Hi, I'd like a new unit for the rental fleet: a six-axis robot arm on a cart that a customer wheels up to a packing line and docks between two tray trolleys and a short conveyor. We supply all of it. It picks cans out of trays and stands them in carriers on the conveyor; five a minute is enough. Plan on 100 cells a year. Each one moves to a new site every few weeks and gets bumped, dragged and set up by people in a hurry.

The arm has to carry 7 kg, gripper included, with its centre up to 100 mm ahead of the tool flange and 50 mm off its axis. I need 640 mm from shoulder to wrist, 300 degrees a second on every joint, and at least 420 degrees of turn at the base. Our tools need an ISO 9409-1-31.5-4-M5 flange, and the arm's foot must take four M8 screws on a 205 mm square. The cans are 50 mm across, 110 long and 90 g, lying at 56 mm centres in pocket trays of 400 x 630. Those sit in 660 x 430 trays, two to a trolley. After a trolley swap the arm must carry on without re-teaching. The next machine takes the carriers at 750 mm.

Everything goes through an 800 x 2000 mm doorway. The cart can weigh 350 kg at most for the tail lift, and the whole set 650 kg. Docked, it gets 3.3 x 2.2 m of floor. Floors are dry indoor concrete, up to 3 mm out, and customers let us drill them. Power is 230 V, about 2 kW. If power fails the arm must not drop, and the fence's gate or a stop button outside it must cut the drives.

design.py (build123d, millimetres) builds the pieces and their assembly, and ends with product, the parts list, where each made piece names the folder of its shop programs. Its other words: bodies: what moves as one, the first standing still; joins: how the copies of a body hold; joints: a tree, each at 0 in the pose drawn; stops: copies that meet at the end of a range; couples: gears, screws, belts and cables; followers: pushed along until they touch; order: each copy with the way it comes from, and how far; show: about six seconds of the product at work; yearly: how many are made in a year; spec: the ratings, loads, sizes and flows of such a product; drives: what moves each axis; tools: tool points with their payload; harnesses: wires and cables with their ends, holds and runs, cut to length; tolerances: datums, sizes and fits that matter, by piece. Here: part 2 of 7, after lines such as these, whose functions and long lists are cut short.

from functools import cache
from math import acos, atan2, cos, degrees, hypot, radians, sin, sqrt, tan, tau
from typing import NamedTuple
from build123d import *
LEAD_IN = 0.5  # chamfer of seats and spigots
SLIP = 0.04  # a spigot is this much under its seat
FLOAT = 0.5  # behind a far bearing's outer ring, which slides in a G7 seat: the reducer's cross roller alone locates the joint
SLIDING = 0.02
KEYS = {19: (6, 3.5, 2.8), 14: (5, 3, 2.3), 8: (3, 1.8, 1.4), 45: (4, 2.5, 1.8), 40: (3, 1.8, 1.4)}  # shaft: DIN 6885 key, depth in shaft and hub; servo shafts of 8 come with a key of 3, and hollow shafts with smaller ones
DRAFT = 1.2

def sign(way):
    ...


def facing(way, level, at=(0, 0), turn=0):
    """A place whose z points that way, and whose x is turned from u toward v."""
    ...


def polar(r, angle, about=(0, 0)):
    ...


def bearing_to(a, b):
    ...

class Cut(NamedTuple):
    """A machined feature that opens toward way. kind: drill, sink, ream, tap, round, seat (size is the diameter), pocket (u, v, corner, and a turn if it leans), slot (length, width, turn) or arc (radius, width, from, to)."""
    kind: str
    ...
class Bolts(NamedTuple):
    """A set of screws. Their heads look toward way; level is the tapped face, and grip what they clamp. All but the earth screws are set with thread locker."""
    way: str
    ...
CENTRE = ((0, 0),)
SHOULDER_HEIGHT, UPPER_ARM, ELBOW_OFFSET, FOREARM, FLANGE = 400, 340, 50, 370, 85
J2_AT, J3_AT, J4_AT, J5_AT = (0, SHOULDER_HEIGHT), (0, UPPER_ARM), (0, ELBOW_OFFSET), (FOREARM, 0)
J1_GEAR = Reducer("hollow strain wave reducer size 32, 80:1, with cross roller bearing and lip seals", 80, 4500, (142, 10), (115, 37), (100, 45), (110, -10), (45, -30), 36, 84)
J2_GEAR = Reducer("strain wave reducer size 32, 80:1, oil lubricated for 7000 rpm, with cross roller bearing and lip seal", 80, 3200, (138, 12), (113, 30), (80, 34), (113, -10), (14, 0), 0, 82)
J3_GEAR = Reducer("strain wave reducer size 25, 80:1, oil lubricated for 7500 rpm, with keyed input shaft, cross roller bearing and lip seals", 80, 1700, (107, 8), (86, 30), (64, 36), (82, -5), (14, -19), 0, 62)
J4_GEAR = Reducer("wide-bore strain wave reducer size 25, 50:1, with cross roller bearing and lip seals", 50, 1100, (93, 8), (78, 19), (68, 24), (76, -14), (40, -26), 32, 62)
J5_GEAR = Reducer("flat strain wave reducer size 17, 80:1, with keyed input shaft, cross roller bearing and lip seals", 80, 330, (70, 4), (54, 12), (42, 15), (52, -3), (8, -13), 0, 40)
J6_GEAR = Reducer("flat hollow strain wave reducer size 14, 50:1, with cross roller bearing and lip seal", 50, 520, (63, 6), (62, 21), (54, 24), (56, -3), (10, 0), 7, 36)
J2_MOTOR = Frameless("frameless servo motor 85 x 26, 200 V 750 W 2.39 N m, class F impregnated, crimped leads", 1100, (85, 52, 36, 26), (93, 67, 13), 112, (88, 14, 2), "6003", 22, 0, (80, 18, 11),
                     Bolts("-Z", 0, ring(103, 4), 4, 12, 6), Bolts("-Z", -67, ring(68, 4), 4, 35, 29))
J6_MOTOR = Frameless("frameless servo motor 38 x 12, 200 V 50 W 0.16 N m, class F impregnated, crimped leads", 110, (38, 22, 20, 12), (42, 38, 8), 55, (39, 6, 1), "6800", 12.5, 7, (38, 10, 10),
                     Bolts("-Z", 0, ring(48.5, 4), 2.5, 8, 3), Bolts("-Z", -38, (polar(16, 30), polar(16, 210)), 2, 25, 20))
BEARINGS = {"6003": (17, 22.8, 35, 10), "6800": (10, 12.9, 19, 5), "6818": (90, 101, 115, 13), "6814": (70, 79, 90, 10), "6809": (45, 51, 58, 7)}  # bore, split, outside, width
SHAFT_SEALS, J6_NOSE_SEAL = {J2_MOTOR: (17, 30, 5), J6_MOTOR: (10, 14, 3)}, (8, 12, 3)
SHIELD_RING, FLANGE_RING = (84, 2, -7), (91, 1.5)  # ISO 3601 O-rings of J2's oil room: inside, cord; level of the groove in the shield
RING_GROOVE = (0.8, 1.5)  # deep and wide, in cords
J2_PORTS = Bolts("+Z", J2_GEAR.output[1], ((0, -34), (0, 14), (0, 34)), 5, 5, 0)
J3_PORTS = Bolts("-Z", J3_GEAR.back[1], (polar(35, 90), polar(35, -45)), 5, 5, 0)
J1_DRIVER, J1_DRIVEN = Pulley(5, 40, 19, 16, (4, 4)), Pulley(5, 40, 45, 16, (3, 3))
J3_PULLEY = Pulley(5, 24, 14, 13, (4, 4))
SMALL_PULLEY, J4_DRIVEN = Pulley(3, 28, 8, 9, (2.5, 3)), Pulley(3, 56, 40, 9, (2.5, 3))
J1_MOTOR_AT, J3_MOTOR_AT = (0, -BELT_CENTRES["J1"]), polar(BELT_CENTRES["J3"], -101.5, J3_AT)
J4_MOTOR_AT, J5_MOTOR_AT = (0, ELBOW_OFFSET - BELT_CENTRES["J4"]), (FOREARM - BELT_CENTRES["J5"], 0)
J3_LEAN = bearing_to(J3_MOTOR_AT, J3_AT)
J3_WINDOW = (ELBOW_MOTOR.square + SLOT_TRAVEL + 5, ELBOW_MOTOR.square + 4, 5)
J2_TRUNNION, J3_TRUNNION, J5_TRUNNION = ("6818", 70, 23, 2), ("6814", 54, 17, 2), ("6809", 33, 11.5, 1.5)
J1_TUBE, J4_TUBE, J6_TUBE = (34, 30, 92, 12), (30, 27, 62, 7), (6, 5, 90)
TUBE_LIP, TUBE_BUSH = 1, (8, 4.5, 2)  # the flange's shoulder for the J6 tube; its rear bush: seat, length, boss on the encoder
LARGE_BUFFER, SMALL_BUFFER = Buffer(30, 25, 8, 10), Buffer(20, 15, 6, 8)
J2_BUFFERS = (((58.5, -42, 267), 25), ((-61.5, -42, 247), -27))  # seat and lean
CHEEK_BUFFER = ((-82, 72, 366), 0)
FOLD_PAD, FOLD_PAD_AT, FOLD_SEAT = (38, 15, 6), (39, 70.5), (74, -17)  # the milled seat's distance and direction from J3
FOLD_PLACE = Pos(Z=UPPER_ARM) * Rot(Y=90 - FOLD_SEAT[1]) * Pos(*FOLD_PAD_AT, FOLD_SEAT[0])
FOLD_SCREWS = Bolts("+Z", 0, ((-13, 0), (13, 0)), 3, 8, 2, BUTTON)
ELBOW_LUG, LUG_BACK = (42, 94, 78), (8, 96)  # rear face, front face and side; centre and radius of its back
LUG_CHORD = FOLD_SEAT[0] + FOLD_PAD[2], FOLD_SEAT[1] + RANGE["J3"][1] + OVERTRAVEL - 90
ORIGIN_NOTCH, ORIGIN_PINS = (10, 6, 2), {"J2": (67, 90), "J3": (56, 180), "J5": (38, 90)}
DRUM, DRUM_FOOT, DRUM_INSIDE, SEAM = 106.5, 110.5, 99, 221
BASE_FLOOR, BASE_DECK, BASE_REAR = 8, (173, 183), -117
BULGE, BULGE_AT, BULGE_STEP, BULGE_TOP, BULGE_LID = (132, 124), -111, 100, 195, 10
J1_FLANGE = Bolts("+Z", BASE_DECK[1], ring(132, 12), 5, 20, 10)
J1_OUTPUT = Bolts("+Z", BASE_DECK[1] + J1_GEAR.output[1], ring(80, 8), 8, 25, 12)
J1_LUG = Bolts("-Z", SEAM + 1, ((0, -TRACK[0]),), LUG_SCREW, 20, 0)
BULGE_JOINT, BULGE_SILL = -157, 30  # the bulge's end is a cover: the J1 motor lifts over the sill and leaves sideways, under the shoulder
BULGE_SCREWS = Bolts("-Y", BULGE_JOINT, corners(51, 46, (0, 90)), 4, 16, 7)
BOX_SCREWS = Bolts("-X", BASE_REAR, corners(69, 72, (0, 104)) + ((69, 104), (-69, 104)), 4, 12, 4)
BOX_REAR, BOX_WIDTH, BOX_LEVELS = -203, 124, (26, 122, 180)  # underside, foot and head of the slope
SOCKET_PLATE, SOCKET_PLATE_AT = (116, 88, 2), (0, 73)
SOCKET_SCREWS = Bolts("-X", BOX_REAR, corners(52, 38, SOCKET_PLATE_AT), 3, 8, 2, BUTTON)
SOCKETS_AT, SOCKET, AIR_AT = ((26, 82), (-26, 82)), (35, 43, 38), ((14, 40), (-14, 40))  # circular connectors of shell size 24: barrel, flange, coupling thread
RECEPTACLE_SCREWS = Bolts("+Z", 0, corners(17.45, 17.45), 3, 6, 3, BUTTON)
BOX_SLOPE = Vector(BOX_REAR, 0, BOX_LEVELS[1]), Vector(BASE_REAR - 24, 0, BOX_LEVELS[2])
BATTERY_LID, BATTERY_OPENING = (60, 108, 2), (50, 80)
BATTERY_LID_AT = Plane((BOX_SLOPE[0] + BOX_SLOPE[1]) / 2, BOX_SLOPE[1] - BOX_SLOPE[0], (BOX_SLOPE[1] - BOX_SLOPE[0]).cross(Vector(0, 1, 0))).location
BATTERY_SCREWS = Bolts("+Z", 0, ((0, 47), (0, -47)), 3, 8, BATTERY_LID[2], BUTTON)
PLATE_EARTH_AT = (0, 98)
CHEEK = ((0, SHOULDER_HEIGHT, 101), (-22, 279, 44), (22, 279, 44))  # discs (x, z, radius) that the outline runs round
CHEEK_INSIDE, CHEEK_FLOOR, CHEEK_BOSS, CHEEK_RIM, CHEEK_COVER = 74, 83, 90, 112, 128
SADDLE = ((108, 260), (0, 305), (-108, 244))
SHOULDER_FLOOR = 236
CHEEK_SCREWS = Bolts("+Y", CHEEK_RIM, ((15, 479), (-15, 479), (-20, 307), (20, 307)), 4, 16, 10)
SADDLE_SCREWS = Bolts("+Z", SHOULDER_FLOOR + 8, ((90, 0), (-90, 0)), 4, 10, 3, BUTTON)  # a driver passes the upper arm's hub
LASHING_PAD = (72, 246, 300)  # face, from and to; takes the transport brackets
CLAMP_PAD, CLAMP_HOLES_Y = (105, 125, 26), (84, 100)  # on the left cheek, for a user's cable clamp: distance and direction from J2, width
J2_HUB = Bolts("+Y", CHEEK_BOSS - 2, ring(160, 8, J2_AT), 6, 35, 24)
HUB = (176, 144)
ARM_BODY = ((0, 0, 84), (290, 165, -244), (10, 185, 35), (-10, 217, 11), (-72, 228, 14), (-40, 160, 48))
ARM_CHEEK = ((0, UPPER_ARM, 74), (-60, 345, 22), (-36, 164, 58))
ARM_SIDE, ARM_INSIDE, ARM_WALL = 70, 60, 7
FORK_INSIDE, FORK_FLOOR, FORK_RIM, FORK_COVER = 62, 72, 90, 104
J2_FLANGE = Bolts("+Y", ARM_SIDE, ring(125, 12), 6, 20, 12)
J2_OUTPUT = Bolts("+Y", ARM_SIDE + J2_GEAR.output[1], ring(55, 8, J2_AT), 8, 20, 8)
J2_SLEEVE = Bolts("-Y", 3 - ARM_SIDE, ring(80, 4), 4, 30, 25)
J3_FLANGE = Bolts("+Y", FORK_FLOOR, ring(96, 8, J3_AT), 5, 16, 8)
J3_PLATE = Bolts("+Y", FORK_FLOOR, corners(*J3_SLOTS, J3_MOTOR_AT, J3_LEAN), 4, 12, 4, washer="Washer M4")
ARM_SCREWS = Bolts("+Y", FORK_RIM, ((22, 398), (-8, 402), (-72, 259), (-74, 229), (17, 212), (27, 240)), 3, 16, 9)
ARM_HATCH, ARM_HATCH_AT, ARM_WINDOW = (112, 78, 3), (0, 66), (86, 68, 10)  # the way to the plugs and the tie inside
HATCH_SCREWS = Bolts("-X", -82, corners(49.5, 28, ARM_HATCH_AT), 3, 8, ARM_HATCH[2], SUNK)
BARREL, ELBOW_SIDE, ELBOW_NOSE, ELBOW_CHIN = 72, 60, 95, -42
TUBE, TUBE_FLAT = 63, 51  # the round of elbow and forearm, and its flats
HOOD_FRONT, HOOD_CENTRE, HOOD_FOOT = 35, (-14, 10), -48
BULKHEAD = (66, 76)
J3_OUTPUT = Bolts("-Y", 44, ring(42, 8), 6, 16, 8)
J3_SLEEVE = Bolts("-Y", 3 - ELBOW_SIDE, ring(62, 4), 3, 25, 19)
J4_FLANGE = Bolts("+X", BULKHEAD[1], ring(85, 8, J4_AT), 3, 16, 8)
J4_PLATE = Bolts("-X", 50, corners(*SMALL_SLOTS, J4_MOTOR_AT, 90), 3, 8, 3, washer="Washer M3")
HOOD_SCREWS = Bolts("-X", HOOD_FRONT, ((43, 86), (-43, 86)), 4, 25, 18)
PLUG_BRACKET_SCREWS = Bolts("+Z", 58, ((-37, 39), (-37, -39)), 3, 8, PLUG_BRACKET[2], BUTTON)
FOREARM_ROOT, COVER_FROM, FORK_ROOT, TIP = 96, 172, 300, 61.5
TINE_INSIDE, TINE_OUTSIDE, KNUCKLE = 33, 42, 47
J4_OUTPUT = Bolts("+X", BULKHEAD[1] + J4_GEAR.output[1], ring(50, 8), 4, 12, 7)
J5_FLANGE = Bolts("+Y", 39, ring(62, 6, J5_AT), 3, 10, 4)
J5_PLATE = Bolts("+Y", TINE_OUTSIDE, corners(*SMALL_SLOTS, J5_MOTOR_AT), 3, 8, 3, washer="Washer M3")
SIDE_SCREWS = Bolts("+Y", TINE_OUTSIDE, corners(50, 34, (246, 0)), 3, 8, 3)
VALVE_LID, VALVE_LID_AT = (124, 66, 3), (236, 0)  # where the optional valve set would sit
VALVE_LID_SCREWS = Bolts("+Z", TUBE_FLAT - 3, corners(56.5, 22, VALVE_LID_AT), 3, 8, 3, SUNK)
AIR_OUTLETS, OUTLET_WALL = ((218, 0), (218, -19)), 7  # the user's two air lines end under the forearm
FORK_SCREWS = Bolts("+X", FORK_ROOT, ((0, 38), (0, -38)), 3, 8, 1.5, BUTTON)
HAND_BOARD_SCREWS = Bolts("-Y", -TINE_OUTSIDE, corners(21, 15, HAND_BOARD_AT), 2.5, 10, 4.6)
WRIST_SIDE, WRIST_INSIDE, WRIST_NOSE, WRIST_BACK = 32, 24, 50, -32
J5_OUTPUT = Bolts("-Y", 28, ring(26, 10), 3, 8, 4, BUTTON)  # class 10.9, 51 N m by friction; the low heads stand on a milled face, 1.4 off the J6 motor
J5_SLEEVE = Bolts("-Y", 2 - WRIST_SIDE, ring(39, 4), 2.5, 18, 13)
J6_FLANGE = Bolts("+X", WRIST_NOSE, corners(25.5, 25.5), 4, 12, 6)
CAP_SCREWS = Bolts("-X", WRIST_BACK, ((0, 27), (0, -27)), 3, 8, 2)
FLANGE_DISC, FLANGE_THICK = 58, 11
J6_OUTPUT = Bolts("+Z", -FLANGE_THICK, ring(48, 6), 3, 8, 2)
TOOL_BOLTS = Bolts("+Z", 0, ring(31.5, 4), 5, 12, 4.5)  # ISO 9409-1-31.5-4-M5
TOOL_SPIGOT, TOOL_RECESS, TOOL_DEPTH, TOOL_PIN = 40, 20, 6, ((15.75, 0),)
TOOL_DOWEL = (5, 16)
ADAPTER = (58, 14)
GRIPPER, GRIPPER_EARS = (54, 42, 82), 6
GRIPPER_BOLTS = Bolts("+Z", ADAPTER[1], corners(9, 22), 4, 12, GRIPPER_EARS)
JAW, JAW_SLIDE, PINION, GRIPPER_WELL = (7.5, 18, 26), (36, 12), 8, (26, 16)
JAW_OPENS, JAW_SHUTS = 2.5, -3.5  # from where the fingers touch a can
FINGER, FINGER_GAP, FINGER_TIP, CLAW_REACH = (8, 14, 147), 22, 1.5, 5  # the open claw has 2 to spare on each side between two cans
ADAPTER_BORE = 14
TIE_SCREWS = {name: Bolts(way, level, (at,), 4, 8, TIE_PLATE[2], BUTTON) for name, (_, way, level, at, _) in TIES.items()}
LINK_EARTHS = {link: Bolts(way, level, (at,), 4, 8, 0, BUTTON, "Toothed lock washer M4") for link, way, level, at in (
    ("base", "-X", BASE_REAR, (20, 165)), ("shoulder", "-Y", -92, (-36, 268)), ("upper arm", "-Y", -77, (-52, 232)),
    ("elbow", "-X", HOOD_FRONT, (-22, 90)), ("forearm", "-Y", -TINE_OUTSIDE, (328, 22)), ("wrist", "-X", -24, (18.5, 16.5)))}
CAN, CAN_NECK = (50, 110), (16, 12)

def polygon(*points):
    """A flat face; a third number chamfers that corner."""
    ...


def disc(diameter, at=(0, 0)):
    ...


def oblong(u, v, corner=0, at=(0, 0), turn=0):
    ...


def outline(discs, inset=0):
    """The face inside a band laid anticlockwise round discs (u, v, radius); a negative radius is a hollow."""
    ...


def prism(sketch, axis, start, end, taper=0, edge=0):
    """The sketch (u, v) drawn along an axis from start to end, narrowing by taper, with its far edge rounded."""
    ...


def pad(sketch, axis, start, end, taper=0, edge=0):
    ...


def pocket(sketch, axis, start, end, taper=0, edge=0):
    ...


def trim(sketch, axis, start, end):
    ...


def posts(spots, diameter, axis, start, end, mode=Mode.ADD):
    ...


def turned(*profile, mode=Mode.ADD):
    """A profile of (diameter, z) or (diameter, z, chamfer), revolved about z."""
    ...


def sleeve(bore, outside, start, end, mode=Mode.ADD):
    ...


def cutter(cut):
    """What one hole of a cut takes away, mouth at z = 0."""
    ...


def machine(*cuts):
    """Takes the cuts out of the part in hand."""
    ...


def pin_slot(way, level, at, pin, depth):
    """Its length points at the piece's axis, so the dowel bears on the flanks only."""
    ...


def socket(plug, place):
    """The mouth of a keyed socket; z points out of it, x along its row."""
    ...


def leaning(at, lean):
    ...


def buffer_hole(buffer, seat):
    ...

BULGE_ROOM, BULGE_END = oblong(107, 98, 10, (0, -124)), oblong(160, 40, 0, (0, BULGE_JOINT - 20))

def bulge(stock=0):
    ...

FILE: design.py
def make_motor_cover():
    """The end of the bulge"""
    with BuildPart() as cover:
        add(bulge())
        trim(BULGE_END, "Z", BULGE_SILL + 1, BULGE_TOP - 1)
        with BuildPart(mode=Mode.SUBTRACT):
            pad(oblong(BULGE[0] - 8, BULGE[1] - 8, 12, (0, BULGE_AT)), "Z", BULGE_SILL + 4, BULGE_TOP - 4, DRAFT)
            for x, z in BULGE_SCREWS.spots:
                pocket(oblong(24, 13, 6, (1.1 * x, z)), "Y", BULGE_JOINT, BULGE_JOINT - 30)
        machine(BULGE_SCREWS.clear(), BULGE_SCREWS.recess(15))
    return cover.part


def make_connector_box():
    under, knee, head = BOX_LEVELS
    with BuildPart() as box:
        pad(polygon((BASE_REAR, under), (BOX_REAR, under), (BOX_REAR, knee), (BOX_SLOPE[1].X, head), (BASE_REAR, head)), "Y", -BOX_WIDTH / 2, BOX_WIDTH / 2)
        fillet(box.edges().filter_by(lambda e: e.center().X < BASE_REAR - 1), 3)
        pad(oblong(150, 160, 6, (0, 104)), "X", BASE_REAR, BOX_SCREWS.top)
        pocket(polygon((BASE_REAR, under + 3), (BOX_REAR + 8, under + 3), (BOX_REAR + 8, knee + 3), (BASE_REAR - 23, head - 3), (BASE_REAR, head - 3)), "Y", 3 - BOX_WIDTH / 2, BOX_WIDTH / 2 - 3)
        pocket(oblong(92, 80, 4, (0, 70)), "X", BOX_REAR, BOX_REAR + 9)
        add([BATTERY_LID_AT * prism(disc(9, at), "Z", -1, -7) for at in BATTERY_SCREWS.spots])
        add([BATTERY_LID_AT * prism(hole, "Z", 0, -7) for hole in (oblong(*BATTERY_OPENING, 5), *(disc(4, at) for at in BATTERY_SCREWS.spots))], mode=Mode.SUBTRACT)
        machine(BOX_SCREWS.clear(), Cut("drill", "-X", BOX_REAR, SOCKET_SCREWS.spots, 4, 9))
    return box.part


def make_battery_lid():
    with BuildPart() as lid:
        pad(oblong(*BATTERY_LID[:2], 5), "Z", 0, BATTERY_LID[2], edge=0.8)
        machine(BATTERY_SCREWS.clear())
    return lid.part


SOCKET_PLATE_HOLES = [Cut("drill", "+Z", SOCKET_PLATE[2], (PLATE_EARTH_AT,), 4, 3),
                      RECEPTACLE_SCREWS._replace(level=SOCKET_PLATE[2], spots=tuple((y + u, z + v) for y, z in SOCKETS_AT for u, v in RECEPTACLE_SCREWS.spots)).tapped(wall=SOCKET_PLATE[2])]


def make_connector_plate():
    with BuildPart() as plate:
        pad(oblong(*SOCKET_PLATE[:2], 4, SOCKET_PLATE_AT), "Z", 0, SOCKET_PLATE[2])
        for at in SOCKETS_AT:
            pocket(disc(SOCKET[0] + 0.4, at), "Z", 0, SOCKET_PLATE[2])
        machine(SOCKET_SCREWS.on("+Z", 0).clear(), Cut("drill", "+Z", SOCKET_PLATE[2], AIR_AT, 12.5, 3), *SOCKET_PLATE_HOLES)
    return plate.part


# ---------------------------------------------------------------- shoulder

SHOULDER_CUTS = [
    Cut("seat", "-Z", SEAM + 1, CENTRE, J1_GEAR.output[0], J1_OUTPUT.level - SEAM - 1, "J1 output seat"),
    Cut("seat", "-Z", J1_OUTPUT.level, CENTRE, J1_TUBE[0] + 1, 13, "guide tube seat"),
    Cut("drill", "-Z", J1_OUTPUT.level, J1_OUTPUT.spots, 9, 13, "J1 output bolts"),
    Cut("tap", "-Z", SEAM + 1, SADDLE_SCREWS.spots, 4, 24, "saddle cover"), J1_LUG.tapped("J1 lug", 24), Cut("pocket", "-Z", SEAM + 1, ((-DRUM - 2, 0),), ORIGIN_NOTCH, 5, "origin notch"),
    Cut("seat", "+Y", CHEEK_BOSS + 2, (J2_AT,), HUB[0], 4, "hub seat"),
    Cut("round", "+Y", J2_HUB.level, (J2_AT,), 142, 15, "way in for the J2 drive"),
    J2_HUB.tapped("hub bolts", 14), CHEEK_SCREWS._replace(spots=CHEEK_SCREWS.spots[2:]).tapped("cover"),
    Cut("seat", "-Y", -CHEEK_BOSS - 2, (J2_AT,), BEARINGS["6818"][2] + SLIDING, 15 + FLOAT, "bearing seat"),
    Cut("round", "-Y", -77, (J2_AT,), 108, 4, "bearing shoulder"),
    Cut("ream", "-Y", -CHEEK_BOSS - 2, (polar(*ORIGIN_PINS["J2"], J2_AT),), 6, 19, "origin hole"), CHEEK_SCREWS.on("-Y", -CHEEK_RIM).tapped("cover"), TIE_SCREWS["shoulder"].tapped("tie plate"), LINK_EARTHS["shoulder"].tapped("earth screw"),
    Cut("tap", "+X", LASHING_PAD[0], ((88, 288), (101, 288), (-88, 288), (-101, 288)), 5, 5, "transport bracket")]
CLAMP_PLACE, CLAMP_HOLES = Pos(Z=SHOULDER_HEIGHT) * Rot(Y=90 - CLAMP_PAD[1]), Cut("tap", "+Z", CLAMP_PAD[0] + 0.5, tuple((0, y) for y in CLAMP_HOLES_Y), 4, 8, "user's cable clamp")


def roof(drop=0):
    return polygon(*((x, z - drop) for x, z in SADDLE), (SADDLE[-1][0], 200), (SADDLE[0][0], 200))


def shoulder_form(stock=0):
    face, low, high = LASHING_PAD
    with BuildPart() as form:
        sleeve(0, 2 * DRUM, SEAM + 1 - 2 * stock, SADDLE[1][1] + 1)
        trim(roof(), "Y", -DRUM - 1, DRUM + 1)
        for side in (1, -1):
            with BuildPart():
                pad(outline(CHEEK), "Y", 0, side * (CHEEK_RIM + stock), DRAFT)
                pad(oblong(44, high - low + 4, 5, (face - 20, (low + high) / 2)), "Y", 0, side * (CHEEK_RIM - 3), DRAFT)
                if side > 0:
                    pad(oblong(20, CLAMP_PAD[2], 4, polar(CLAMP_PAD[0] - 8, CLAMP_PAD[1], J2_AT), CLAMP_PAD[1]), "Y", 0, CHEEK_RIM - 3, DRAFT)
                pocket(oblong(300, 600, 0, J2_AT), "Y", -CHEEK_INSIDE, CHEEK_INSIDE)
    return form.part


def shoulder_room():
    with BuildPart() as room:
        for side, boss, bore in ((1, 200, 136), (-1, 150, 103)):
            with BuildPart():
                pad(outline(CHEEK, 9), "Y", side * (CHEEK_RIM + 25), side * CHEEK_FLOOR, edge=3)
                pocket(disc(boss, J2_AT), "Y", 0, side * (CHEEK_BOSS + 2))
                posts(CHEEK_SCREWS.spots[2 * (side > 0):], 11, "Y", 0, side * (CHEEK_RIM + 3), Mode.SUBTRACT)
                pad(disc(bore, J2_AT), "Y", side * (CHEEK_INSIDE - 1), side * CHEEK_RIM)
        posts(TIE_SCREWS["shoulder"].spots + LINK_EARTHS["shoulder"].spots, 12, "Y", 0, TIE_SCREWS["shoulder"].level, Mode.SUBTRACT)
        with BuildPart():
            turned((0, J1_OUTPUT.top), (104, J1_OUTPUT.top), (112, SHOULDER_FLOOR), (2 * DRUM_INSIDE, SHOULDER_FLOOR, 3), (2 * DRUM_INSIDE, 320), (0, 320))
            trim(oblong(300, 2 * CHEEK_INSIDE), "Z", SEAM, 320)
            for x, y in SADDLE_SCREWS.spots:
                pocket(oblong(20, 12, 4, (x, y)), "Z", SEAM, SADDLE_SCREWS.level)
        pad(oblong(34, 44, 10, (0, 266)), "Y", -60, -CHEEK_BOSS)  # cable window
        add([leaning(*seat) * prism(disc(LARGE_BUFFER.diameter), "Z", 0, -45) for seat in J2_BUFFERS], mode=Mode.SUBTRACT)
    return room.part


def make_shoulder():
    with BuildPart() as shoulder:
        add(shoulder_form())
        add(shoulder_room(), mode=Mode.SUBTRACT)
        machine(*SHOULDER_CUTS)
        add([CLAMP_PLACE * Pos(*at, CLAMP_HOLES.level) * cutter(CLAMP_HOLES) for at in CLAMP_HOLES.spots], mode=Mode.SUBTRACT)
        for seat in J2_BUFFERS:
            buffer_hole(LARGE_BUFFER, seat)
    return shoulder.part


def make_saddle_cover():
    with BuildPart() as cover:
        sleeve(0, 2 * DRUM_INSIDE - 3, SHOULDER_FLOOR, SADDLE[1][1])
        pocket(roof(4.5), "Y", -DRUM, DRUM)
        posts(SADDLE_SCREWS.spots, 11.5, "Z", SADDLE_SCREWS.level, SADDLE[1][1])
        trim(roof(1), "Y", 1.5 - CHEEK_INSIDE, CHEEK_INSIDE - 1.5)
        add([leaning(*seat) * prism(disc(LARGE_BUFFER.diameter + 3), "Z", 0, 40) for seat in J2_BUFFERS], mode=Mode.SUBTRACT)
        machine(SADDLE_SCREWS.clear(), SADDLE_SCREWS.recess(60))
    return cover.part


def cheek_cover(discs, rim, face, wall, screws):
    """A shallow shell with a rounded edge on a cheek's rim."""
    with BuildPart() as cover:
        pad(outline(discs, 2.2), "Y", rim, face, 2, 8)
        pocket(outline(discs, 2.2 + wall), "Y", rim, face - wall, 2, 8 - wall)
        posts(screws.spots, 2 * screws.size + 2, "Y", rim, screws.top - 2)
        posts(screws.spots, 2 * screws.size + 4, "Y", screws.top - 2, face - wall / 2)
        machine(screws.clear(), screws.recess(10))
        a, b = screws.spots[:2]  # a shallow channel joins the two top screws
        pocket(oblong(hypot(b[0] - a[0], b[1] - a[1]), screws.size + 2, 0, ((a[0] + b[0]) / 2, (a[1] + b[1]) / 2), bearing_to(a, b)), "Y", face, face - 1)
    return cover.part


def make_shoulder_cover():
    return cheek_cover(CHEEK, CHEEK_RIM, CHEEK_COVER, 3, CHEEK_SCREWS)


def about_j2(bolts):
    return bolts._replace(way="+Z", level=bolts.level - J2_HUB.level, spots=tuple((x, SHOULDER_HEIGHT - z) for x, z in bolts.spots))


HUB_HOLES = [about_j2(J2_HUB).clear(), about_j2(J2_OUTPUT).clear(), about_j2(CHEEK_SCREWS._replace(spots=CHEEK_SCREWS.spots[:2])).tapped(),
             Cut("drill", "+Z", J2_HUB.grip, J2_PORTS.spots[::2], 10, J2_OUTPUT.grip + 0.5, "way to the oil plugs")]


def make_j2_hub():
    """Ties the J2 reducer's output to the left cheek"""
    web, top = J2_OUTPUT.level - J2_HUB.level, J2_HUB.grip
    with BuildPart() as hub:
        turned((HUB[1], 0, LEAD_IN), (HUB[0] - 4 * SLIP, 0, LEAD_IN), (HUB[0] - 4 * SLIP, top, 1), (39, top, LEAD_IN), (39, web), (J2_GEAR.output[0], web), (J2_GEAR.output[0], web - 2, LEAD_IN), (HUB[1], web - 2))
        machine(*HUB_HOLES)
    return hub.part


# ---------------------------------------------------------------- upper arm

def by_fold_pad(out):
    """The point (x, z) that stands so far off the middle of the pad's seat."""
    return polar(FOLD_PAD_AT[0], FOLD_SEAT[1] - 90, polar(FOLD_SEAT[0] + out, FOLD_SEAT[1], J3_AT))


UPPER_ARM_CUTS = [
    Cut("pocket", "+Y", ELBOW_LUG[2] + 2, (by_fold_pad(7),), (14, FOLD_PAD[0] + 20, 6, FOLD_SEAT[1]), FOLD_PAD[1] + 4, "seat of the stop pad"),
    Cut("pocket", "+Y", FORK_FLOOR + 3, (J3_MOTOR_AT,), (*J3_WINDOW, J3_LEAN), FORK_FLOOR + 5 - ARM_INSIDE, "way in for the J3 motor"),
    Cut("seat", "+Y", ARM_SIDE, CENTRE, J2_GEAR.back[0], 11, "J2 reducer seat"), J2_FLANGE.tapped("J2 reducer bolts", 10),
    Cut("round", "+Y", FORK_FLOOR + 2, (J3_AT,), 109, 2, "J3 reducer face"),
    Cut("seat", "+Y", FORK_FLOOR, (J3_AT,), J3_GEAR.body[0], 11, "J3 reducer seat"), J3_FLANGE.tapped("J3 reducer bolts", 10),
    Cut("round", "+Y", FORK_FLOOR + 3, (J3_MOTOR_AT,), 94, 3, "J3 motor face"), J3_PLATE.tapped("J3 motor plate", 12), ARM_SCREWS.tapped("cover"),
    Cut("seat", "-Y", -ARM_SIDE, CENTRE, BEARINGS["6818"][0], 3, "trunnion seat"),
    Cut("round", "-Y", J2_SLEEVE.level, CENTRE, J2_TRUNNION[1], 8, "cable way"), J2_SLEEVE.tapped("trunnion bolts", 7), Cut("ream", "-Y", -ARM_SIDE, (polar(*ORIGIN_PINS["J2"]),), 6, 11, "J2 origin hole"),
    Cut("seat", "-Y", -FORK_FLOOR - 1, (J3_AT,), BEARINGS["6814"][2] + SLIDING, 9 + FLOAT, "bearing seat"), Cut("round", "-Y", -64, (J3_AT,), 84, 3, "bearing shoulder"),
    Cut("ream", "-Y", -FORK_FLOOR - 1, (polar(*ORIGIN_PINS["J3"], J3_AT),), 6, 12, "J3 origin hole"), ARM_SCREWS.on("-Y", -FORK_RIM).tapped("cover"), TIE_SCREWS["cheek"].tapped("tie plate"), LINK_EARTHS["upper arm"].tapped("earth screw"),
    Cut("tap", "-Y", -ARM_SIDE, TIE_SCREWS["hub"].spots, 4, 15, "inner tie plate"), HATCH_SCREWS.tapped("hatch", 10)]


def upper_arm_form(stock=0):
    with BuildPart() as form:
        for side in (1, -1):
            with BuildPart():
                pad(outline(ARM_CHEEK), "Y", 0, side * (FORK_RIM + stock), DRAFT)
                pocket(oblong(400, 800, 0, J3_AT), "Y", -FORK_INSIDE, FORK_INSIDE)
            pad(outline(ARM_BODY), "Y", 0, side * (ARM_SIDE - 1), DRAFT, 7)
            pad(disc(150), "Y", side * 60, side * (ARM_SIDE + stock), DRAFT)
        (x, y, z), half = CHEEK_BUFFER[0], SMALL_BUFFER.diameter / 2
        pad(polygon((x + 12, z), (x - half, z), (x - half, z - 14), (x + 2, z - 60), (x + 5, z - 60), (x + 5, z - 14)), "Y", FORK_INSIDE, y + half + 1, DRAFT)
        pad(oblong(8, FOLD_PAD[0] + 4, 1, by_fold_pad(-2), FOLD_SEAT[1]), "Y", FORK_INSIDE, ELBOW_LUG[2] + 1, DRAFT)
    return form.part


def upper_arm_room():
    with BuildPart() as room:
        for side in (1, -1):
            with BuildPart():
                pad(outline(ARM_CHEEK, 8), "Y", side * (FORK_RIM + 25), FORK_FLOOR + 2 if side > 0 else -FORK_FLOOR - 1, edge=3)
                posts(ARM_SCREWS.spots, 12, "Y", 0, side * (FORK_RIM + 3), Mode.SUBTRACT)
                pad(disc(79, J3_AT), "Y", side * (FORK_INSIDE - 1), side * FORK_RIM)
            pad(outline(ARM_BODY, ARM_WALL + 1), "Y", 0, side * ARM_INSIDE, edge=2.5)
        posts(HATCH_SCREWS.spots, 10, "X", HATCH_SCREWS.level, HATCH_SCREWS.level + 10, Mode.SUBTRACT)
        pad(oblong(ARM_HATCH[0] + 2, ARM_HATCH[1] + 2, 9, ARM_HATCH_AT), "X", HATCH_SCREWS.level, HATCH_SCREWS.level - 10)  # the hatch's recess
        pad(oblong(*ARM_WINDOW, ARM_HATCH_AT), "X", HATCH_SCREWS.level - 1, HATCH_SCREWS.level + 12)
        posts(TIE_SCREWS["cheek"].spots + LINK_EARTHS["upper arm"].spots, 12, "Y", -FORK_INSIDE, TIE_SCREWS["cheek"].level, Mode.SUBTRACT)
        posts(TIE_SCREWS["hub"].spots, 12, "Y", -ARM_SIDE, TIE_SCREWS["hub"].level, Mode.SUBTRACT)
        pad(disc(108), "Y", 0, ARM_SIDE + 25)
        pad(disc(65), "Y", 0, -ARM_SIDE - 25)
        pad(oblong(J3_WINDOW[0] - 4, J3_WINDOW[1] - 4, 8, J3_MOTOR_AT, J3_LEAN), "Y", 0, FORK_RIM)  # way in for the J3 motor, with stock
        pad(disc(84, ARM_CHEEK[2][:2]), "Y", 0, -FORK_RIM)  # cable window
    return room.part


def make_upper_arm():
    with BuildPart() as arm:
        add(upper_arm_form())
        add(upper_arm_room(), mode=Mode.SUBTRACT)
        machine(*UPPER_ARM_CUTS)
        buffer_hole(SMALL_BUFFER, CHEEK_BUFFER)
        add([FOLD_PLACE * Pos(*at) * cutter(FOLD_SCREWS.tapped()) for at in FOLD_SCREWS.spots], mode=Mode.SUBTRACT)
    return arm.part


def make_fold_pad():
    """Urethane bonded to a steel back, on which the sunk screw heads bear."""
    with BuildPart() as rubber:
        pad(oblong(*FOLD_PAD[:2], 2), "Z", 0, FOLD_PAD[2], edge=LEAD_IN)
        machine(FOLD_SCREWS.clear(), FOLD_SCREWS.recess(FOLD_PAD[2]))
    return rubber.part


HATCH_HOLES = HATCH_SCREWS.on("+Z", 0).clear()


def make_arm_hatch():
    with BuildPart() as hatch:
        pad(oblong(*ARM_HATCH[:2], 8, ARM_HATCH_AT), "Z", 0, ARM_HATCH[2])
        machine(HATCH_HOLES)
    return hatch.part


@cache
def make_arm_cover_left():
    return cheek_cover(ARM_CHEEK, FORK_RIM, FORK_COVER, 2.5, ARM_SCREWS)


def make_arm_cover_right():
    with BuildPart() as cover:
        add(make_arm_cover_left())
        mirror(about=Plane.XZ, mode=Mode.REPLACE)
    return cover.part


# ---------------------------------------------------------------- elbow

ELBOW_CUTS = [
    Cut("round", "+Y", ELBOW_SIDE, CENTRE, 88, 12, "room for the J3 reducer"), Cut("seat", "+Y", 48, CENTRE, J3_GEAR.output[0], 4, "J3 output seat"),
    Cut("drill", "+Y", J3_OUTPUT.level, J3_OUTPUT.spots, 6.6, 9, "J3 output bolts"),
    Cut("seat", "-Y", -ELBOW_SIDE, CENTRE, BEARINGS["6814"][0], 3, "trunnion seat"), Cut("round", "-Y", J3_SLEEVE.level, CENTRE, J3_TRUNNION[1], 8, "cable way"),
    J3_SLEEVE.tapped("trunnion bolts", 7), Cut("ream", "-Y", -ELBOW_SIDE, (polar(*ORIGIN_PINS["J3"]),), 6, 11, "J3 origin hole"),
    Cut("pocket", "+X", ELBOW_NOSE, ((-ELBOW_SIDE - 2, ELBOW_OFFSET),), ORIGIN_NOTCH, 5, "origin notch"), Cut("round", "-X", J4_PLATE.level - 2, J4_PLATE.spots, 12, 2, "J4 motor posts"),
    Cut("round", "+X", ELBOW_NOSE, (J4_AT,), 94, ELBOW_NOSE - BULKHEAD[1], "room for the J4 reducer"),
    Cut("seat", "+X", BULKHEAD[1], (J4_AT,), J4_GEAR.back[0], 11, "J4 reducer seat"), J4_FLANGE.tapped("J4 reducer bolts"),
    Cut("tap", "+Z", ELBOW_OFFSET + TUBE_FLAT, ((71, 13), (71, -13)), 4, 5, "user's cable clamp"), J4_PLATE.tapped("J4 motor plate"), HOOD_SCREWS.tapped("hood"), LINK_EARTHS["elbow"].tapped("earth screw"),
    TIE_SCREWS["elbow"].tapped("tie plate"), TIE_SCREWS["hood"].tapped("upper tie plate"), PLUG_BRACKET_SCREWS.tapped("plug bracket")]


def elbow_section(side, low, inset=0):
    """Across J4: flat sides, the forearm's round at the shoulders, its flat on top."""
    r, top = TUBE - inset, TUBE_FLAT - inset
    with BuildSketch() as section:
        with BuildLine():
            knee, crown = (side, ELBOW_OFFSET + sqrt(r ** 2 - side ** 2)), (sqrt(r ** 2 - top ** 2), ELBOW_OFFSET + top)
            Polyline((-knee[0], knee[1]), (-side, low), (side, low), knee)
            RadiusArc(knee, crown, -r)
            Line(crown, (-crown[0], crown[1]))
            RadiusArc((-crown[0], crown[1]), (-knee[0], knee[1]), -r)
        make_face()
    return section.sketch.face()


def lug_outline(stock=0):
    """A crescent whose milled chord meets the cheek's pad just past the end of the range."""
    (rear, front, _), (centre, radius), (chord, way) = ELBOW_LUG, LUG_BACK, LUG_CHORD
    with BuildSketch() as lug:
        add(disc(2 * radius, (centre, 0)))
        add(oblong(100, 200, 0, polar(chord - stock + 50, way), way), mode=Mode.INTERSECT)
        add(oblong(front - rear, 400, 0, ((rear + front) / 2, 0)), mode=Mode.INTERSECT)
        fillet(lug.vertices(), 2)
    return lug.sketch.face()


def elbow_form(stock=0):
    side, nose, lug = ELBOW_SIDE + stock, ELBOW_NOSE + 2 * stock, lug_outline(stock)
    with BuildPart() as form:
        pad(disc(2 * BARREL), "Y", -side, side)
        pad(polygon((HOOD_FRONT, 0), (HOOD_FRONT, 110), (nose, 110), (nose, ELBOW_CHIN), (ELBOW_NOSE, ELBOW_CHIN), polar(BARREL, -68)), "Y", -side, side)
        trim(elbow_section(side, -2 * BARREL), "X", -2 * BARREL, 2 * BARREL)
        pad(lug, "Y", 48, ELBOW_LUG[2])
    return form.part


def elbow_room():
    with BuildPart() as room:
        pad(disc(2 * BARREL - 14), "Y", -50, 50)
        pad(polygon((0, 0), (0, 60), (BULKHEAD[0], 60), (BULKHEAD[0], -4), (87, -4), (87, -37), polar(BARREL - 7, -68)), "Y", -50, 50)
        pad(disc(76, J4_AT), "X", 0, BULKHEAD[0])
        pad(disc(71, J4_AT), "X", 0, ELBOW_NOSE + 25)
        pad(oblong(160, 150, 6, (HOOD_FRONT - 80, 39)), "Y", -46, 46)  # opening under the hood
        pocket(disc(102), "Y", J3_OUTPUT.top, 70)
        pad(disc(82), "Y", 50, ELBOW_SIDE + 10)
        pad(disc(49), "Y", 0, -ELBOW_SIDE - 10)
        posts(J4_PLATE.spots, 9, "X", J4_PLATE.level - 2, 90, Mode.SUBTRACT)
        for name, reach in (("elbow", 5), ("hood", -5)):
            (x, y), = TIE_SCREWS[name].spots
            pocket(oblong(14, 24, 4, (x, y + reach)), "Z", TIE_SCREWS[name].level - 14, TIE_SCREWS[name].level)
        for (x, y), reach, foot in zip(PLUG_BRACKET_SCREWS.spots, (5, -5), (24, 44)):
            pocket(oblong(21, 24, 3, (x + 4.5, y + reach)), "Z", foot, PLUG_BRACKET_SCREWS.level)
    return room.part


def make_elbow():
    with BuildPart() as elbow:
        add(elbow_form())
        add(elbow_room(), mode=Mode.SUBTRACT)
        machine(*ELBOW_CUTS)
    return elbow.part


def hood_form(side, inset):
    x, z = HOOD_CENTRE
    with BuildPart() as form:
        section = Plane.YZ.offset(x) * elbow_section(side, z + 20, inset)
        extrude(section, HOOD_FRONT - x, dir=(1, 0, 0))
        revolve(section, Axis((x, 0, z), (0, -1, 0)), 170)
        trim(oblong(300, 300), "Z", HOOD_FOOT + inset, 200)
    return form.part


def make_elbow_hood():
    with BuildPart() as hood:
        add(hood_form(ELBOW_SIDE - 1, 0))
        with BuildPart(mode=Mode.SUBTRACT):
            add(hood_form(52, 3))
            for y, z in HOOD_SCREWS.spots:
                pocket(oblong(14, 30, 0, (y, z + 8)), "X", -80, HOOD_FRONT)
        pocket(disc(2 * BARREL + 2), "Y", -70, 70)
        for y, z in HOOD_SCREWS.spots:
            pocket(oblong(8, 30, 3.9, (y, z + 11)), "X", -120, HOOD_SCREWS.top)  # screw channel
        machine(HOOD_SCREWS.clear())
    return hood.part


# ---------------------------------------------------------------- forearm

FORK_GAP = [Cut("pocket", way, sign(way) * TUBE_FLAT, ((FOREARM + 2, 0),), (128, 2 * TINE_INSIDE, 10), TUBE_FLAT + 0.5, "inside of the fork") for way in ("+Z", "-Z")]

FOREARM_CUTS = [
    Cut("drill", "-Z", -TUBE_FLAT, AIR_OUTLETS, 12.5, OUTLET_WALL + 1, "air outlets"), Cut("pocket", "-X", FOREARM_ROOT, ((-ELBOW_SIDE - 2, 0),), ORIGIN_NOTCH, 5, "origin notch"),
    Cut("ream", "-Y", -TINE_OUTSIDE, (polar(*ORIGIN_PINS["J5"], J5_AT),), 4, 12, "J5 origin hole"), LINK_EARTHS["forearm"].tapped("earth screw", 11),
    Cut("seat", "-X", FOREARM_ROOT, CENTRE, J4_GEAR.output[0], 4, "J4 output seat"), Cut("seat", "-X", J4_OUTPUT.level, CENTRE, J4_TUBE[0] + 1, 8, "guide tube seat"),
    Cut("drill", "-X", J4_OUTPUT.level, J4_OUTPUT.spots, 4.5, 8, "J4 output bolts"),
    Cut("round", "+Y", TINE_OUTSIDE, (J5_AT,), 71, 3, "J5 reducer face"), Cut("seat", "+Y", J5_FLANGE.level, (J5_AT,), J5_GEAR.body[0], 7, "J5 reducer seat"),
    Cut("pocket", "+Y", TINE_OUTSIDE, (J5_MOTOR_AT,), (46, 42, 5), 7, "way in for the J5 motor"),
    J5_FLANGE.tapped("J5 reducer bolts", 6), J5_PLATE.tapped("J5 motor plate", 6), SIDE_SCREWS.tapped("cover", 6),
    Cut("seat", "-Y", -TINE_OUTSIDE, (J5_AT,), BEARINGS["6809"][2] + SLIDING, 7.5 + FLOAT, "bearing seat"), Cut("round", "-Y", -34.5, (J5_AT,), 54, 4, "bearing shoulder"),
    Cut("pocket", "-Y", -TINE_OUTSIDE, ((200, 0),), (38, 52, 8), 7, "cable window"), Cut("pocket", "-Y", -TINE_OUTSIDE, ((307, 0),), (12, 20, 5), 2, "room for the tie"),
    Cut("round", "-Y", -TINE_OUTSIDE, (J5_MOTOR_AT,), 45, 7, "room for the J5 encoder"),
    SIDE_SCREWS.on("-Y", -TINE_OUTSIDE).tapped("cover", 6), HAND_BOARD_SCREWS.tapped("hand board", 6), TIE_SCREWS["tine"].tapped("side tie plate", 6),
    Cut("pocket", "+Z", TUBE_FLAT, (VALVE_LID_AT,), (VALVE_LID[0] + 1, VALVE_LID[1] + 1, 5), VALVE_LID[2], "lid recess"), VALVE_LID_SCREWS.tapped("valve lid", 6),
    FORK_SCREWS.tapped("fork plate", 8), TIE_SCREWS["forearm"].tapped("tie plate")]


def forearm_round(inset=0):
    """The round that the forearm and its side covers are cut from; it tapers to a ball about the wrist."""
    with BuildPart() as form:
        with BuildSketch(Plane.XZ):
            with BuildLine():
                Polyline((FOREARM + TIP - inset, 0), (FOREARM_ROOT - 6, 0), (FOREARM_ROOT - 6, TUBE - inset), (FOREARM, TIP - inset))
                RadiusArc((FOREARM, TIP - inset), (FOREARM + TIP - inset, 0), TIP - inset)
            make_face()
        revolve(axis=Axis.X)
    return form.part


def forearm_form(stock=0):
    with BuildPart() as form:
        add(forearm_round())
        trim(outline(((FOREARM, 0, KNUCKLE), (FORK_ROOT, 2, TUBE_FLAT - 2), (0, 0, TUBE_FLAT), (FORK_ROOT, -2, TUBE_FLAT - 2))), "Y", -70, 70)
        trim(oblong(200, 200), "X", FOREARM_ROOT - 2 * stock, 500)
        for side in (1, -1):
            pocket(oblong(400, 200, 0, (COVER_FROM + stock + 200, 0)), "Y", side * (TINE_OUTSIDE + stock), side * 70)
    return form.part


def forearm_room(stock=0):
    with BuildPart() as room:
        pad(disc(2 * TUBE - 14), "X", COVER_FROM - 6, J4_OUTPUT.top, edge=3)
        trim(oblong(200, 88), "X", 0, FORK_ROOT)
        pad(oblong(72, 86, 6, (0, -1)), "X", COVER_FROM - 10, FORK_ROOT - 8, edge=3)
        pad(oblong(104, 56, 6, VALVE_LID_AT), "Z", 0, TUBE_FLAT + 25)
        pad(disc(62), "X", FORK_ROOT - 10, FORK_ROOT + 1)  # the driver reaches the J4 bolts through here
        pad(oblong(2 * TINE_INSIDE, 160), "X", FORK_ROOT, FORK_ROOT + 17)
        pad(oblong(2 * (TINE_INSIDE - stock), 160), "X", FORK_ROOT, FOREARM + 80)
        pocket(oblong(12, 22, 4, (TIE_SCREWS["forearm"].spots[0][0], 28)), "Z", -50, TIE_SCREWS["forearm"].level)
    return room.part


def make_forearm():
    with BuildPart() as forearm:
        add(forearm_form())
        add(forearm_room(), mode=Mode.SUBTRACT)
        machine(*FOREARM_CUTS)
    return forearm.part


def make_forearm_cover():
    with BuildPart() as cover:
        add(forearm_round())
        trim(oblong(400, 200, 0, (COVER_FROM + 200.5, 0)), "Y", TINE_OUTSIDE, 70)
        with BuildPart(mode=Mode.SUBTRACT):
            add(forearm_round(2.2))
            trim(oblong(200, 200), "X", COVER_FROM + 3, 500)
            posts(SIDE_SCREWS.spots, 9.5, "Y", 0, 70, Mode.SUBTRACT)
        machine(SIDE_SCREWS.clear(), SIDE_SCREWS.recess(20))
    return cover.part


VALVE_LID_HOLES = [VALVE_LID_SCREWS.on("+Z", 0).clear()]


def make_valve_lid():
    with BuildPart() as lid:
        pad(oblong(*VALVE_LID[:2], 5, VALVE_LID_AT), "Z", 0, VALVE_LID[2])
        machine(*VALVE_LID_HOLES)
    return lid.part


def make_fork_plate():
    with BuildPart() as plate:
        pad(oblong(2 * TINE_INSIDE - 2, 86, 3), "Z", 0, FORK_SCREWS.grip)
        machine(FORK_SCREWS.on("+Z", 0).clear())
    return plate.part


# ---------------------------------------------------------------- wrist and tool

WRIST_CUTS = [
    Cut("round", "+Y", WRIST_SIDE, CENTRE, 56, 2, "room for the J5 reducer"), Cut("seat", "+Y", 30, CENTRE, J5_GEAR.output[0], 2, "J5 output seat"),
    Cut("drill", "+Y", J5_OUTPUT.level, J5_OUTPUT.spots, 3.4, 5, "J5 output bolts"),
    Cut("seat", "-Y", -WRIST_SIDE, CENTRE, BEARINGS["6809"][0], 2, "trunnion seat"), Cut("round", "-Y", J5_SLEEVE.level, CENTRE, J5_TRUNNION[1], 7, "cable way"),
    Cut("round", "-Y", J5_OUTPUT.top - 3, CENTRE, J5_TRUNNION[1] - 0.4, 3, "face for the J5 output bolts"),
    J5_SLEEVE.tapped("trunnion bolts", 6), Cut("seat", "+X", WRIST_NOSE, CENTRE, J6_GEAR.back[0], 11, "J6 reducer seat"), J6_FLANGE.tapped("J6 reducer bolts"), CAP_SCREWS.tapped("cap"),
    Cut("ream", "-Y", -WRIST_SIDE, (polar(*ORIGIN_PINS["J5"]),), 4, 5, "J5 origin hole"), LINK_EARTHS["wrist"].tapped("earth screw", 10)]


def wrist_form(stock=0):
    with BuildPart() as form:
        for side in (1, -1):
            with BuildPart():
                pad(disc(2 * KNUCKLE), "Y", 0, side * (WRIST_SIDE + stock), DRAFT)
                pad(polygon((0, -32.5), (WRIST_NOSE + 2 * stock + 1, -32.5), (WRIST_NOSE + 2 * stock + 1, 32.5), (0, 32.5)), "Y", 0, side * (WRIST_SIDE + stock), DRAFT)
        trim(oblong(200, 200), "X", WRIST_BACK - stock, WRIST_NOSE + stock)
    return form.part


def wrist_room():
    with BuildPart() as room:
        pad(disc(2 * KNUCKLE - 13), "Y", -WRIST_INSIDE, WRIST_INSIDE)
        fillet(room.edges().filter_by(GeomType.CIRCLE), 3)
        trim(oblong(200, 200), "X", WRIST_BACK + 10, 32)
        pad(oblong(2 * WRIST_INSIDE, 44, 5), "X", 0, WRIST_BACK - 20)
        pad(disc(47), "X", 0, WRIST_NOSE + 20)
        pocket(disc(J5_TRUNNION[1] + 5), "Y", WRIST_SIDE, WRIST_INSIDE - 1.3)  # stock for the face under the J5 output bolts
        (y, z), = LINK_EARTHS["wrist"].spots
        pocket(oblong(15, 15, 4.5, (y + 3, z + 3)), "X", LINK_EARTHS["wrist"].level, -14)
    return room.part


def make_wrist():
    with BuildPart() as wrist:
        add(wrist_form())
        add(wrist_room(), mode=Mode.SUBTRACT)
        machine(*WRIST_CUTS)
    return wrist.part


def make_wrist_cap():
    with BuildPart() as cap:
        for side in (1, -1):
            pad(disc(2 * KNUCKLE), "Y", 0, side * WRIST_SIDE, DRAFT)
        trim(oblong(200, 200), "X", WRIST_BACK, -2 * KNUCKLE)
        with BuildPart(mode=Mode.SUBTRACT):
            pad(disc(2 * KNUCKLE - 5), "Y", 3 - WRIST_SIDE, WRIST_SIDE - 3)
            trim(oblong(200, 44), "X", 0, -2 * KNUCKLE)
        machine(CAP_SCREWS.clear(), CAP_SCREWS.recess(15))
    return cap.part


FLANGE_HOLES = [J6_OUTPUT.recess(3, "counterbores"), J6_OUTPUT.clear("J6 output bolts"), TOOL_BOLTS.tapped("tool bolts", FLANGE_THICK), Cut("ream", "+Z", 0, TOOL_PIN, TOOL_DOWEL[0], FLANGE_THICK + 1, "pin hole H7")]


def make_tool_flange():
    """ISO 9409-1-31.5-4-M5: spigot 40 h8, recess 20 H7, pin hole 5 H7."""
    back, seat = -FLANGE_THICK, J6_TUBE[0] + 0.02
    with BuildPart() as flange:
        turned((seat, back, 0.3), (J6_GEAR.output[0], back), (J6_GEAR.output[0], back - 2, 0.3), (FLANGE_DISC, back - 2, 0.3), (FLANGE_DISC, -TOOL_DEPTH, LEAD_IN), (TOOL_SPIGOT, -TOOL_DEPTH),
               (TOOL_SPIGOT, 0, LEAD_IN), (TOOL_RECESS, 0, LEAD_IN), (TOOL_RECESS, -TOOL_DEPTH),
               (J6_TUBE[1], -TOOL_DEPTH, 0.3), (J6_TUBE[1], -TOOL_DEPTH - TUBE_LIP), (seat, -TOOL_DEPTH - TUBE_LIP))
        machine(*FLANGE_HOLES)
    return flange.part


ADAPTER_HOLES = [TOOL_BOLTS.recess(ADAPTER[1] - TOOL_BOLTS.grip, "counterbores"), TOOL_BOLTS.clear("tool bolts"), GRIPPER_BOLTS.tapped("gripper bolts"), pin_slot("+Z", ADAPTER[1], TOOL_PIN[0], TOOL_DOWEL[0], ADAPTER[1] + 1)]


def make_gripper_adapter():
    with BuildPart() as adapter:
        turned((ADAPTER_BORE, -3, LEAD_IN), (TOOL_RECESS - SLIP, -3, LEAD_IN), (TOOL_RECESS - SLIP, 0), (ADAPTER[0], 0, 1), (ADAPTER[0], ADAPTER[1], 1), (ADAPTER_BORE, ADAPTER[1], LEAD_IN))
        machine(*ADAPTER_HOLES)
    return adapter.part


def make_wire_grip():
    """A split rubber bush, squeezed in the adapter's bore: the wires turn with the hand here, and their crimps see no twist"""
    with BuildPart() as grip:
        turned((3.4, -2, LEAD_IN), (ADAPTER_BORE + 0.4, -2, 1), (ADAPTER_BORE + 0.4, 6), (3.4, 6, LEAD_IN))
    return grip.part


JAW_LEVEL = ADAPTER[1] + GRIPPER[2]
FINGER_SCREWS = Bolts("+X", FINGER_GAP / 2, ((0, JAW_LEVEL + 7), (0, JAW_LEVEL + 21)), 4, 14, FINGER[0])
GRIP_LEVEL = JAW_LEVEL + FINGER[2] - CLAW_REACH
GRIPPER_SOCKET = facing("-Z", ADAPTER[1] + GRIPPER_WELL[1])


def make_gripper():
    with BuildPart() as gripper:
        pad(oblong(*GRIPPER[:2], 5), "Z", ADAPTER[1], JAW_LEVEL, edge=2)
        pad(oblong(32, 54, 5), "Z", ADAPTER[1], GRIPPER_BOLTS.top)
        machine(GRIPPER_BOLTS.clear(), GRIPPER_BOLTS.recess(GRIPPER[2]))
        reach = FINGER_GAP + 2 * JAW_OPENS
        pocket(oblong(reach, JAW[1] + 0.1), "Z", JAW_LEVEL - 4, JAW_LEVEL)  # T guide of the jaws
        pocket(oblong(JAW_SLIDE[0] - 2 * JAW_SHUTS, 2 * JAW_SLIDE[1] + 1.1), "Z", JAW_LEVEL - 10, JAW_LEVEL - 4)
        pocket(oblong(reach + 4, JAW[1] + 0.1), "Z", JAW_LEVEL - 16, JAW_LEVEL - 10)  # racks and pinion
        sleeve(0, PINION + 0.06, JAW_LEVEL - 30, JAW_LEVEL - 16, Mode.SUBTRACT)
        sleeve(0, 21, JAW_LEVEL - 60.1, JAW_LEVEL - 29.9, Mode.SUBTRACT)
        sleeve(0, GRIPPER_WELL[0], ADAPTER[1], ADAPTER[1] + GRIPPER_WELL[1], Mode.SUBTRACT)  # takes the lead's slack
        socket("JST GH 4", GRIPPER_SOCKET)
    return gripper.part


def make_gripper_jaw():
    at = ((FINGER_GAP - JAW[0]) / 2, 0)
    with BuildPart() as jaw:
        pad(oblong(*JAW[:2], 0, at), "Z", JAW_LEVEL - 3.9, JAW_LEVEL + JAW[2])
        pad(oblong(3, JAW[1], 0, (FINGER_GAP / 2, 0)), "Z", JAW_LEVEL + 0.5, JAW_LEVEL + JAW[2])
        pocket(oblong(3, FINGER[1] + SLIP, 0, (FINGER_GAP / 2 + 1.5, 0)), "Z", JAW_LEVEL, JAW_LEVEL + JAW[2])  # locates the finger
        pad(oblong(FINGER_GAP / 2 + 2, JAW[1] / 2 - 1, 0, (FINGER_GAP / 4 - 1, JAW[1] / 4 + 0.5)), "Z", JAW_LEVEL - 5, JAW_LEVEL)  # the jaws' roots pass each other
        pocket(oblong(FINGER_GAP, JAW[1] / 2, 0, (FINGER_GAP / 2, -JAW[1] / 4)), "Z", JAW_LEVEL - 5, JAW_LEVEL + 0.5)
        pad(oblong(*JAW_SLIDE, 0, (0, JAW_SLIDE[1] / 2 + 0.5)), "Z", JAW_LEVEL - 9.95, JAW_LEVEL - 4.05)  # the two slides run side by side
        pad(oblong(JAW[0], 3.9, 0, (at[0], PINION / 2 + 2)), "Z", JAW_LEVEL - 12, JAW_LEVEL - 9)
        pad(oblong(FINGER_GAP, 3.9, 0, (0, PINION / 2 + 2)), "Z", JAW_LEVEL - 15.9, JAW_LEVEL - 10.5)  # rack
        machine(FINGER_SCREWS.tapped(wall=JAW[0]))
    return jaw.part


def make_gripper_pinion():
    with BuildPart() as pinion:
        sleeve(0, PINION, JAW_LEVEL - 30, JAW_LEVEL - 10.5)
        sleeve(0, 20, JAW_LEVEL - 60, JAW_LEVEL - 30)  # the motor's rotor
    return pinion.part


def finger_outline():
    """A straight shank, and a claw with a flat back that goes down between two cans and reaches past the can's middle"""
    inside, outside, back, root, tip = FINGER_GAP / 2, FINGER_GAP / 2 + FINGER[0], CAN[0] / 2 + FINGER_TIP, JAW_LEVEL + 0.5, JAW_LEVEL + FINGER[2]
    with BuildSketch() as side:
        add(polygon((inside, root), (outside, root), (outside, GRIP_LEVEL - 32), (back, GRIP_LEVEL - 18), (back, tip), (inside, tip)))
        add(disc(CAN[0], (0, GRIP_LEVEL)), mode=Mode.SUBTRACT)
        fillet([v for v in side.vertices() if v.X > inside + 1 and root + 1 < v.Y < GRIP_LEVEL], 12)
        fillet(side.vertices().group_by(Axis.Y)[-1], 0.7)
    return side.sketch.face()


def make_finger():
    side = finger_outline()
    with BuildPart() as finger:
        pad(side, "Y", -FINGER[1] / 2, FINGER[1] / 2)
        machine(FINGER_SCREWS.clear())
    return finger.part


# ---------------------------------------------------------------- reducers: circular spline with the cross roller's outer ring, flexspline with the inner ring, wave generator

def on_gear(bolts, about, way, level):
    """A bolt ring as the reducer sees it."""
    return bolts._replace(way=way, level=level, spots=tuple((u - about[0], v - about[1]) for u, v in bolts.spots))


GEAR_FLANGES = {J1_GEAR: on_gear(J1_FLANGE, (0, 0), "+Z", 0), J2_GEAR: on_gear(J2_FLANGE, (0, 0), "+Z", 0), J3_GEAR: on_gear(J3_FLANGE, J3_AT, "+Z", 0),
                J4_GEAR: on_gear(J4_FLANGE, J4_AT, "+Z", 0), J5_GEAR: on_gear(J5_FLANGE, J5_AT, "+Z", 0), J6_GEAR: on_gear(J6_FLANGE, (0, 0), "+Z", 0)}
GEAR_OUTPUTS = {gear: on_gear(bolts, about, "+Z", gear.output[1]).tapped() for gear, bolts, about in (
    (J1_GEAR, J1_OUTPUT, (0, 0)), (J2_GEAR, J2_OUTPUT, J2_AT), (J3_GEAR, J3_OUTPUT, (0, 0)), (J4_GEAR, J4_OUTPUT, (0, 0)), (J5_GEAR, J5_OUTPUT, (0, 0)), (J6_GEAR, J6_OUTPUT, (0, 0)))}
BUILT_IN = {J2_GEAR: J2_MOTOR, J6_GEAR: J6_MOTOR}


def raceway(gear, play=0):
    """The vee in which the crossed rollers run, from below."""
    d, middle, half = gear.output[0] - SLIP + play, (gear.flange[1] + gear.body[1]) / 2, min(4, (gear.body[0] - gear.output[0]) / 5)
    return (d, middle - half), (d + 2 * half, middle), (d, middle + half)


def circular_spline(gear):
    (flange, thick), (body, high), (back, low) = gear.flange, gear.body, gear.back
    motor, race = BUILT_IN.get(gear), raceway(gear, 0.1)
    mouth = motor.shield[0] if motor else gear.shaft[0] + 2.06
    wall = low + (motor.shield[2] if motor else -low / 3)
    with BuildPart() as spline:
        turned((mouth, low), (back - SLIP, low, LEAD_IN), (back - SLIP, 0), (flange, 0), (flange, thick), (body - SLIP, thick), (body - SLIP, high, LEAD_IN), (race[0][0], high), *race[::-1],
               (race[0][0], thick), (gear.cup + 0.3, thick), (gear.cup + 0.3, wall), (mouth, wall))
        if gear is J6_GEAR:
            with BuildPart():
                pad(oblong(flange + 0.5, flange + 0.5, 5), "Z", 0, thick)
                sleeve(0, body - 4, 0, thick, Mode.SUBTRACT)
        machine(GEAR_FLANGES[gear].clear()._replace(depth=thick))
        if motor:
            machine(motor.bolts.on("-Z", low).tapped())
        if gear is J2_GEAR:
            inside, cord = FLANGE_RING
            sleeve(inside + cord - RING_GROOVE[1] * cord, inside + cord + RING_GROOVE[1] * cord, low, low + RING_GROOVE[0] * cord, Mode.SUBTRACT)
        if gear is J3_GEAR:
            machine(J3_PORTS.tapped())
            add([Rot(Z=bearing_to((0, 0), at)) * prism(disc(2.5, (0, low + J3_PORTS.length + 1.5)), "X", 0, hypot(*at)) for at in J3_PORTS.spots], mode=Mode.SUBTRACT)
    return spline.part


def cup_rim(gear):
    return gear.back[1] * 2 / 3 + 0.5


def flexspline(gear):
    race, floor = raceway(gear), gear.flange[1] + 0.5
    with BuildPart() as cup:
        turned((gear.bore, floor), (gear.cup - 2, floor), (gear.cup - 2, cup_rim(gear)), (gear.cup, cup_rim(gear)), (gear.cup, floor), (race[0][0], floor), *race,
               (race[0][0], gear.output[1], LEAD_IN), (gear.bore, gear.output[1]))
        machine(GEAR_OUTPUTS[gear])
        if gear is J2_GEAR:
            posts(J2_PORTS.spots, J2_PORTS.size, "Z", floor, J2_PORTS.level, Mode.SUBTRACT)
        if gear is J6_GEAR:
            sleeve(0, J6_NOSE_SEAL[1], floor, floor + J6_NOSE_SEAL[2], Mode.SUBTRACT)
            sleeve(0, J6_NOSE_SEAL[0] + 1, floor, floor + J6_NOSE_SEAL[2] + 2, Mode.SUBTRACT)
    return cup.part


def key_outline(p, middle):
    """A round-ended key in the middle of a pulley's width."""
    return Pos(0, middle) * SlotOverall(2 * ((p.width - 1) // 2), KEYS[p.bore][0], rotation=90, mode=Mode.PRIVATE).face()


def make_key(p):
    shape = key_outline(p, p.width / 2)
    with BuildPart() as key:
        pad(shape, "X", 0, KEYS[p.bore][0])
    return key.part


def key_floor(p):
    return p.bore / 2 - KEYS[p.bore][1]


INPUT_PULLEYS = {J1_GEAR: J1_DRIVEN, J3_GEAR: J3_PULLEY, J4_GEAR: J4_DRIVEN, J5_GEAR: SMALL_PULLEY}
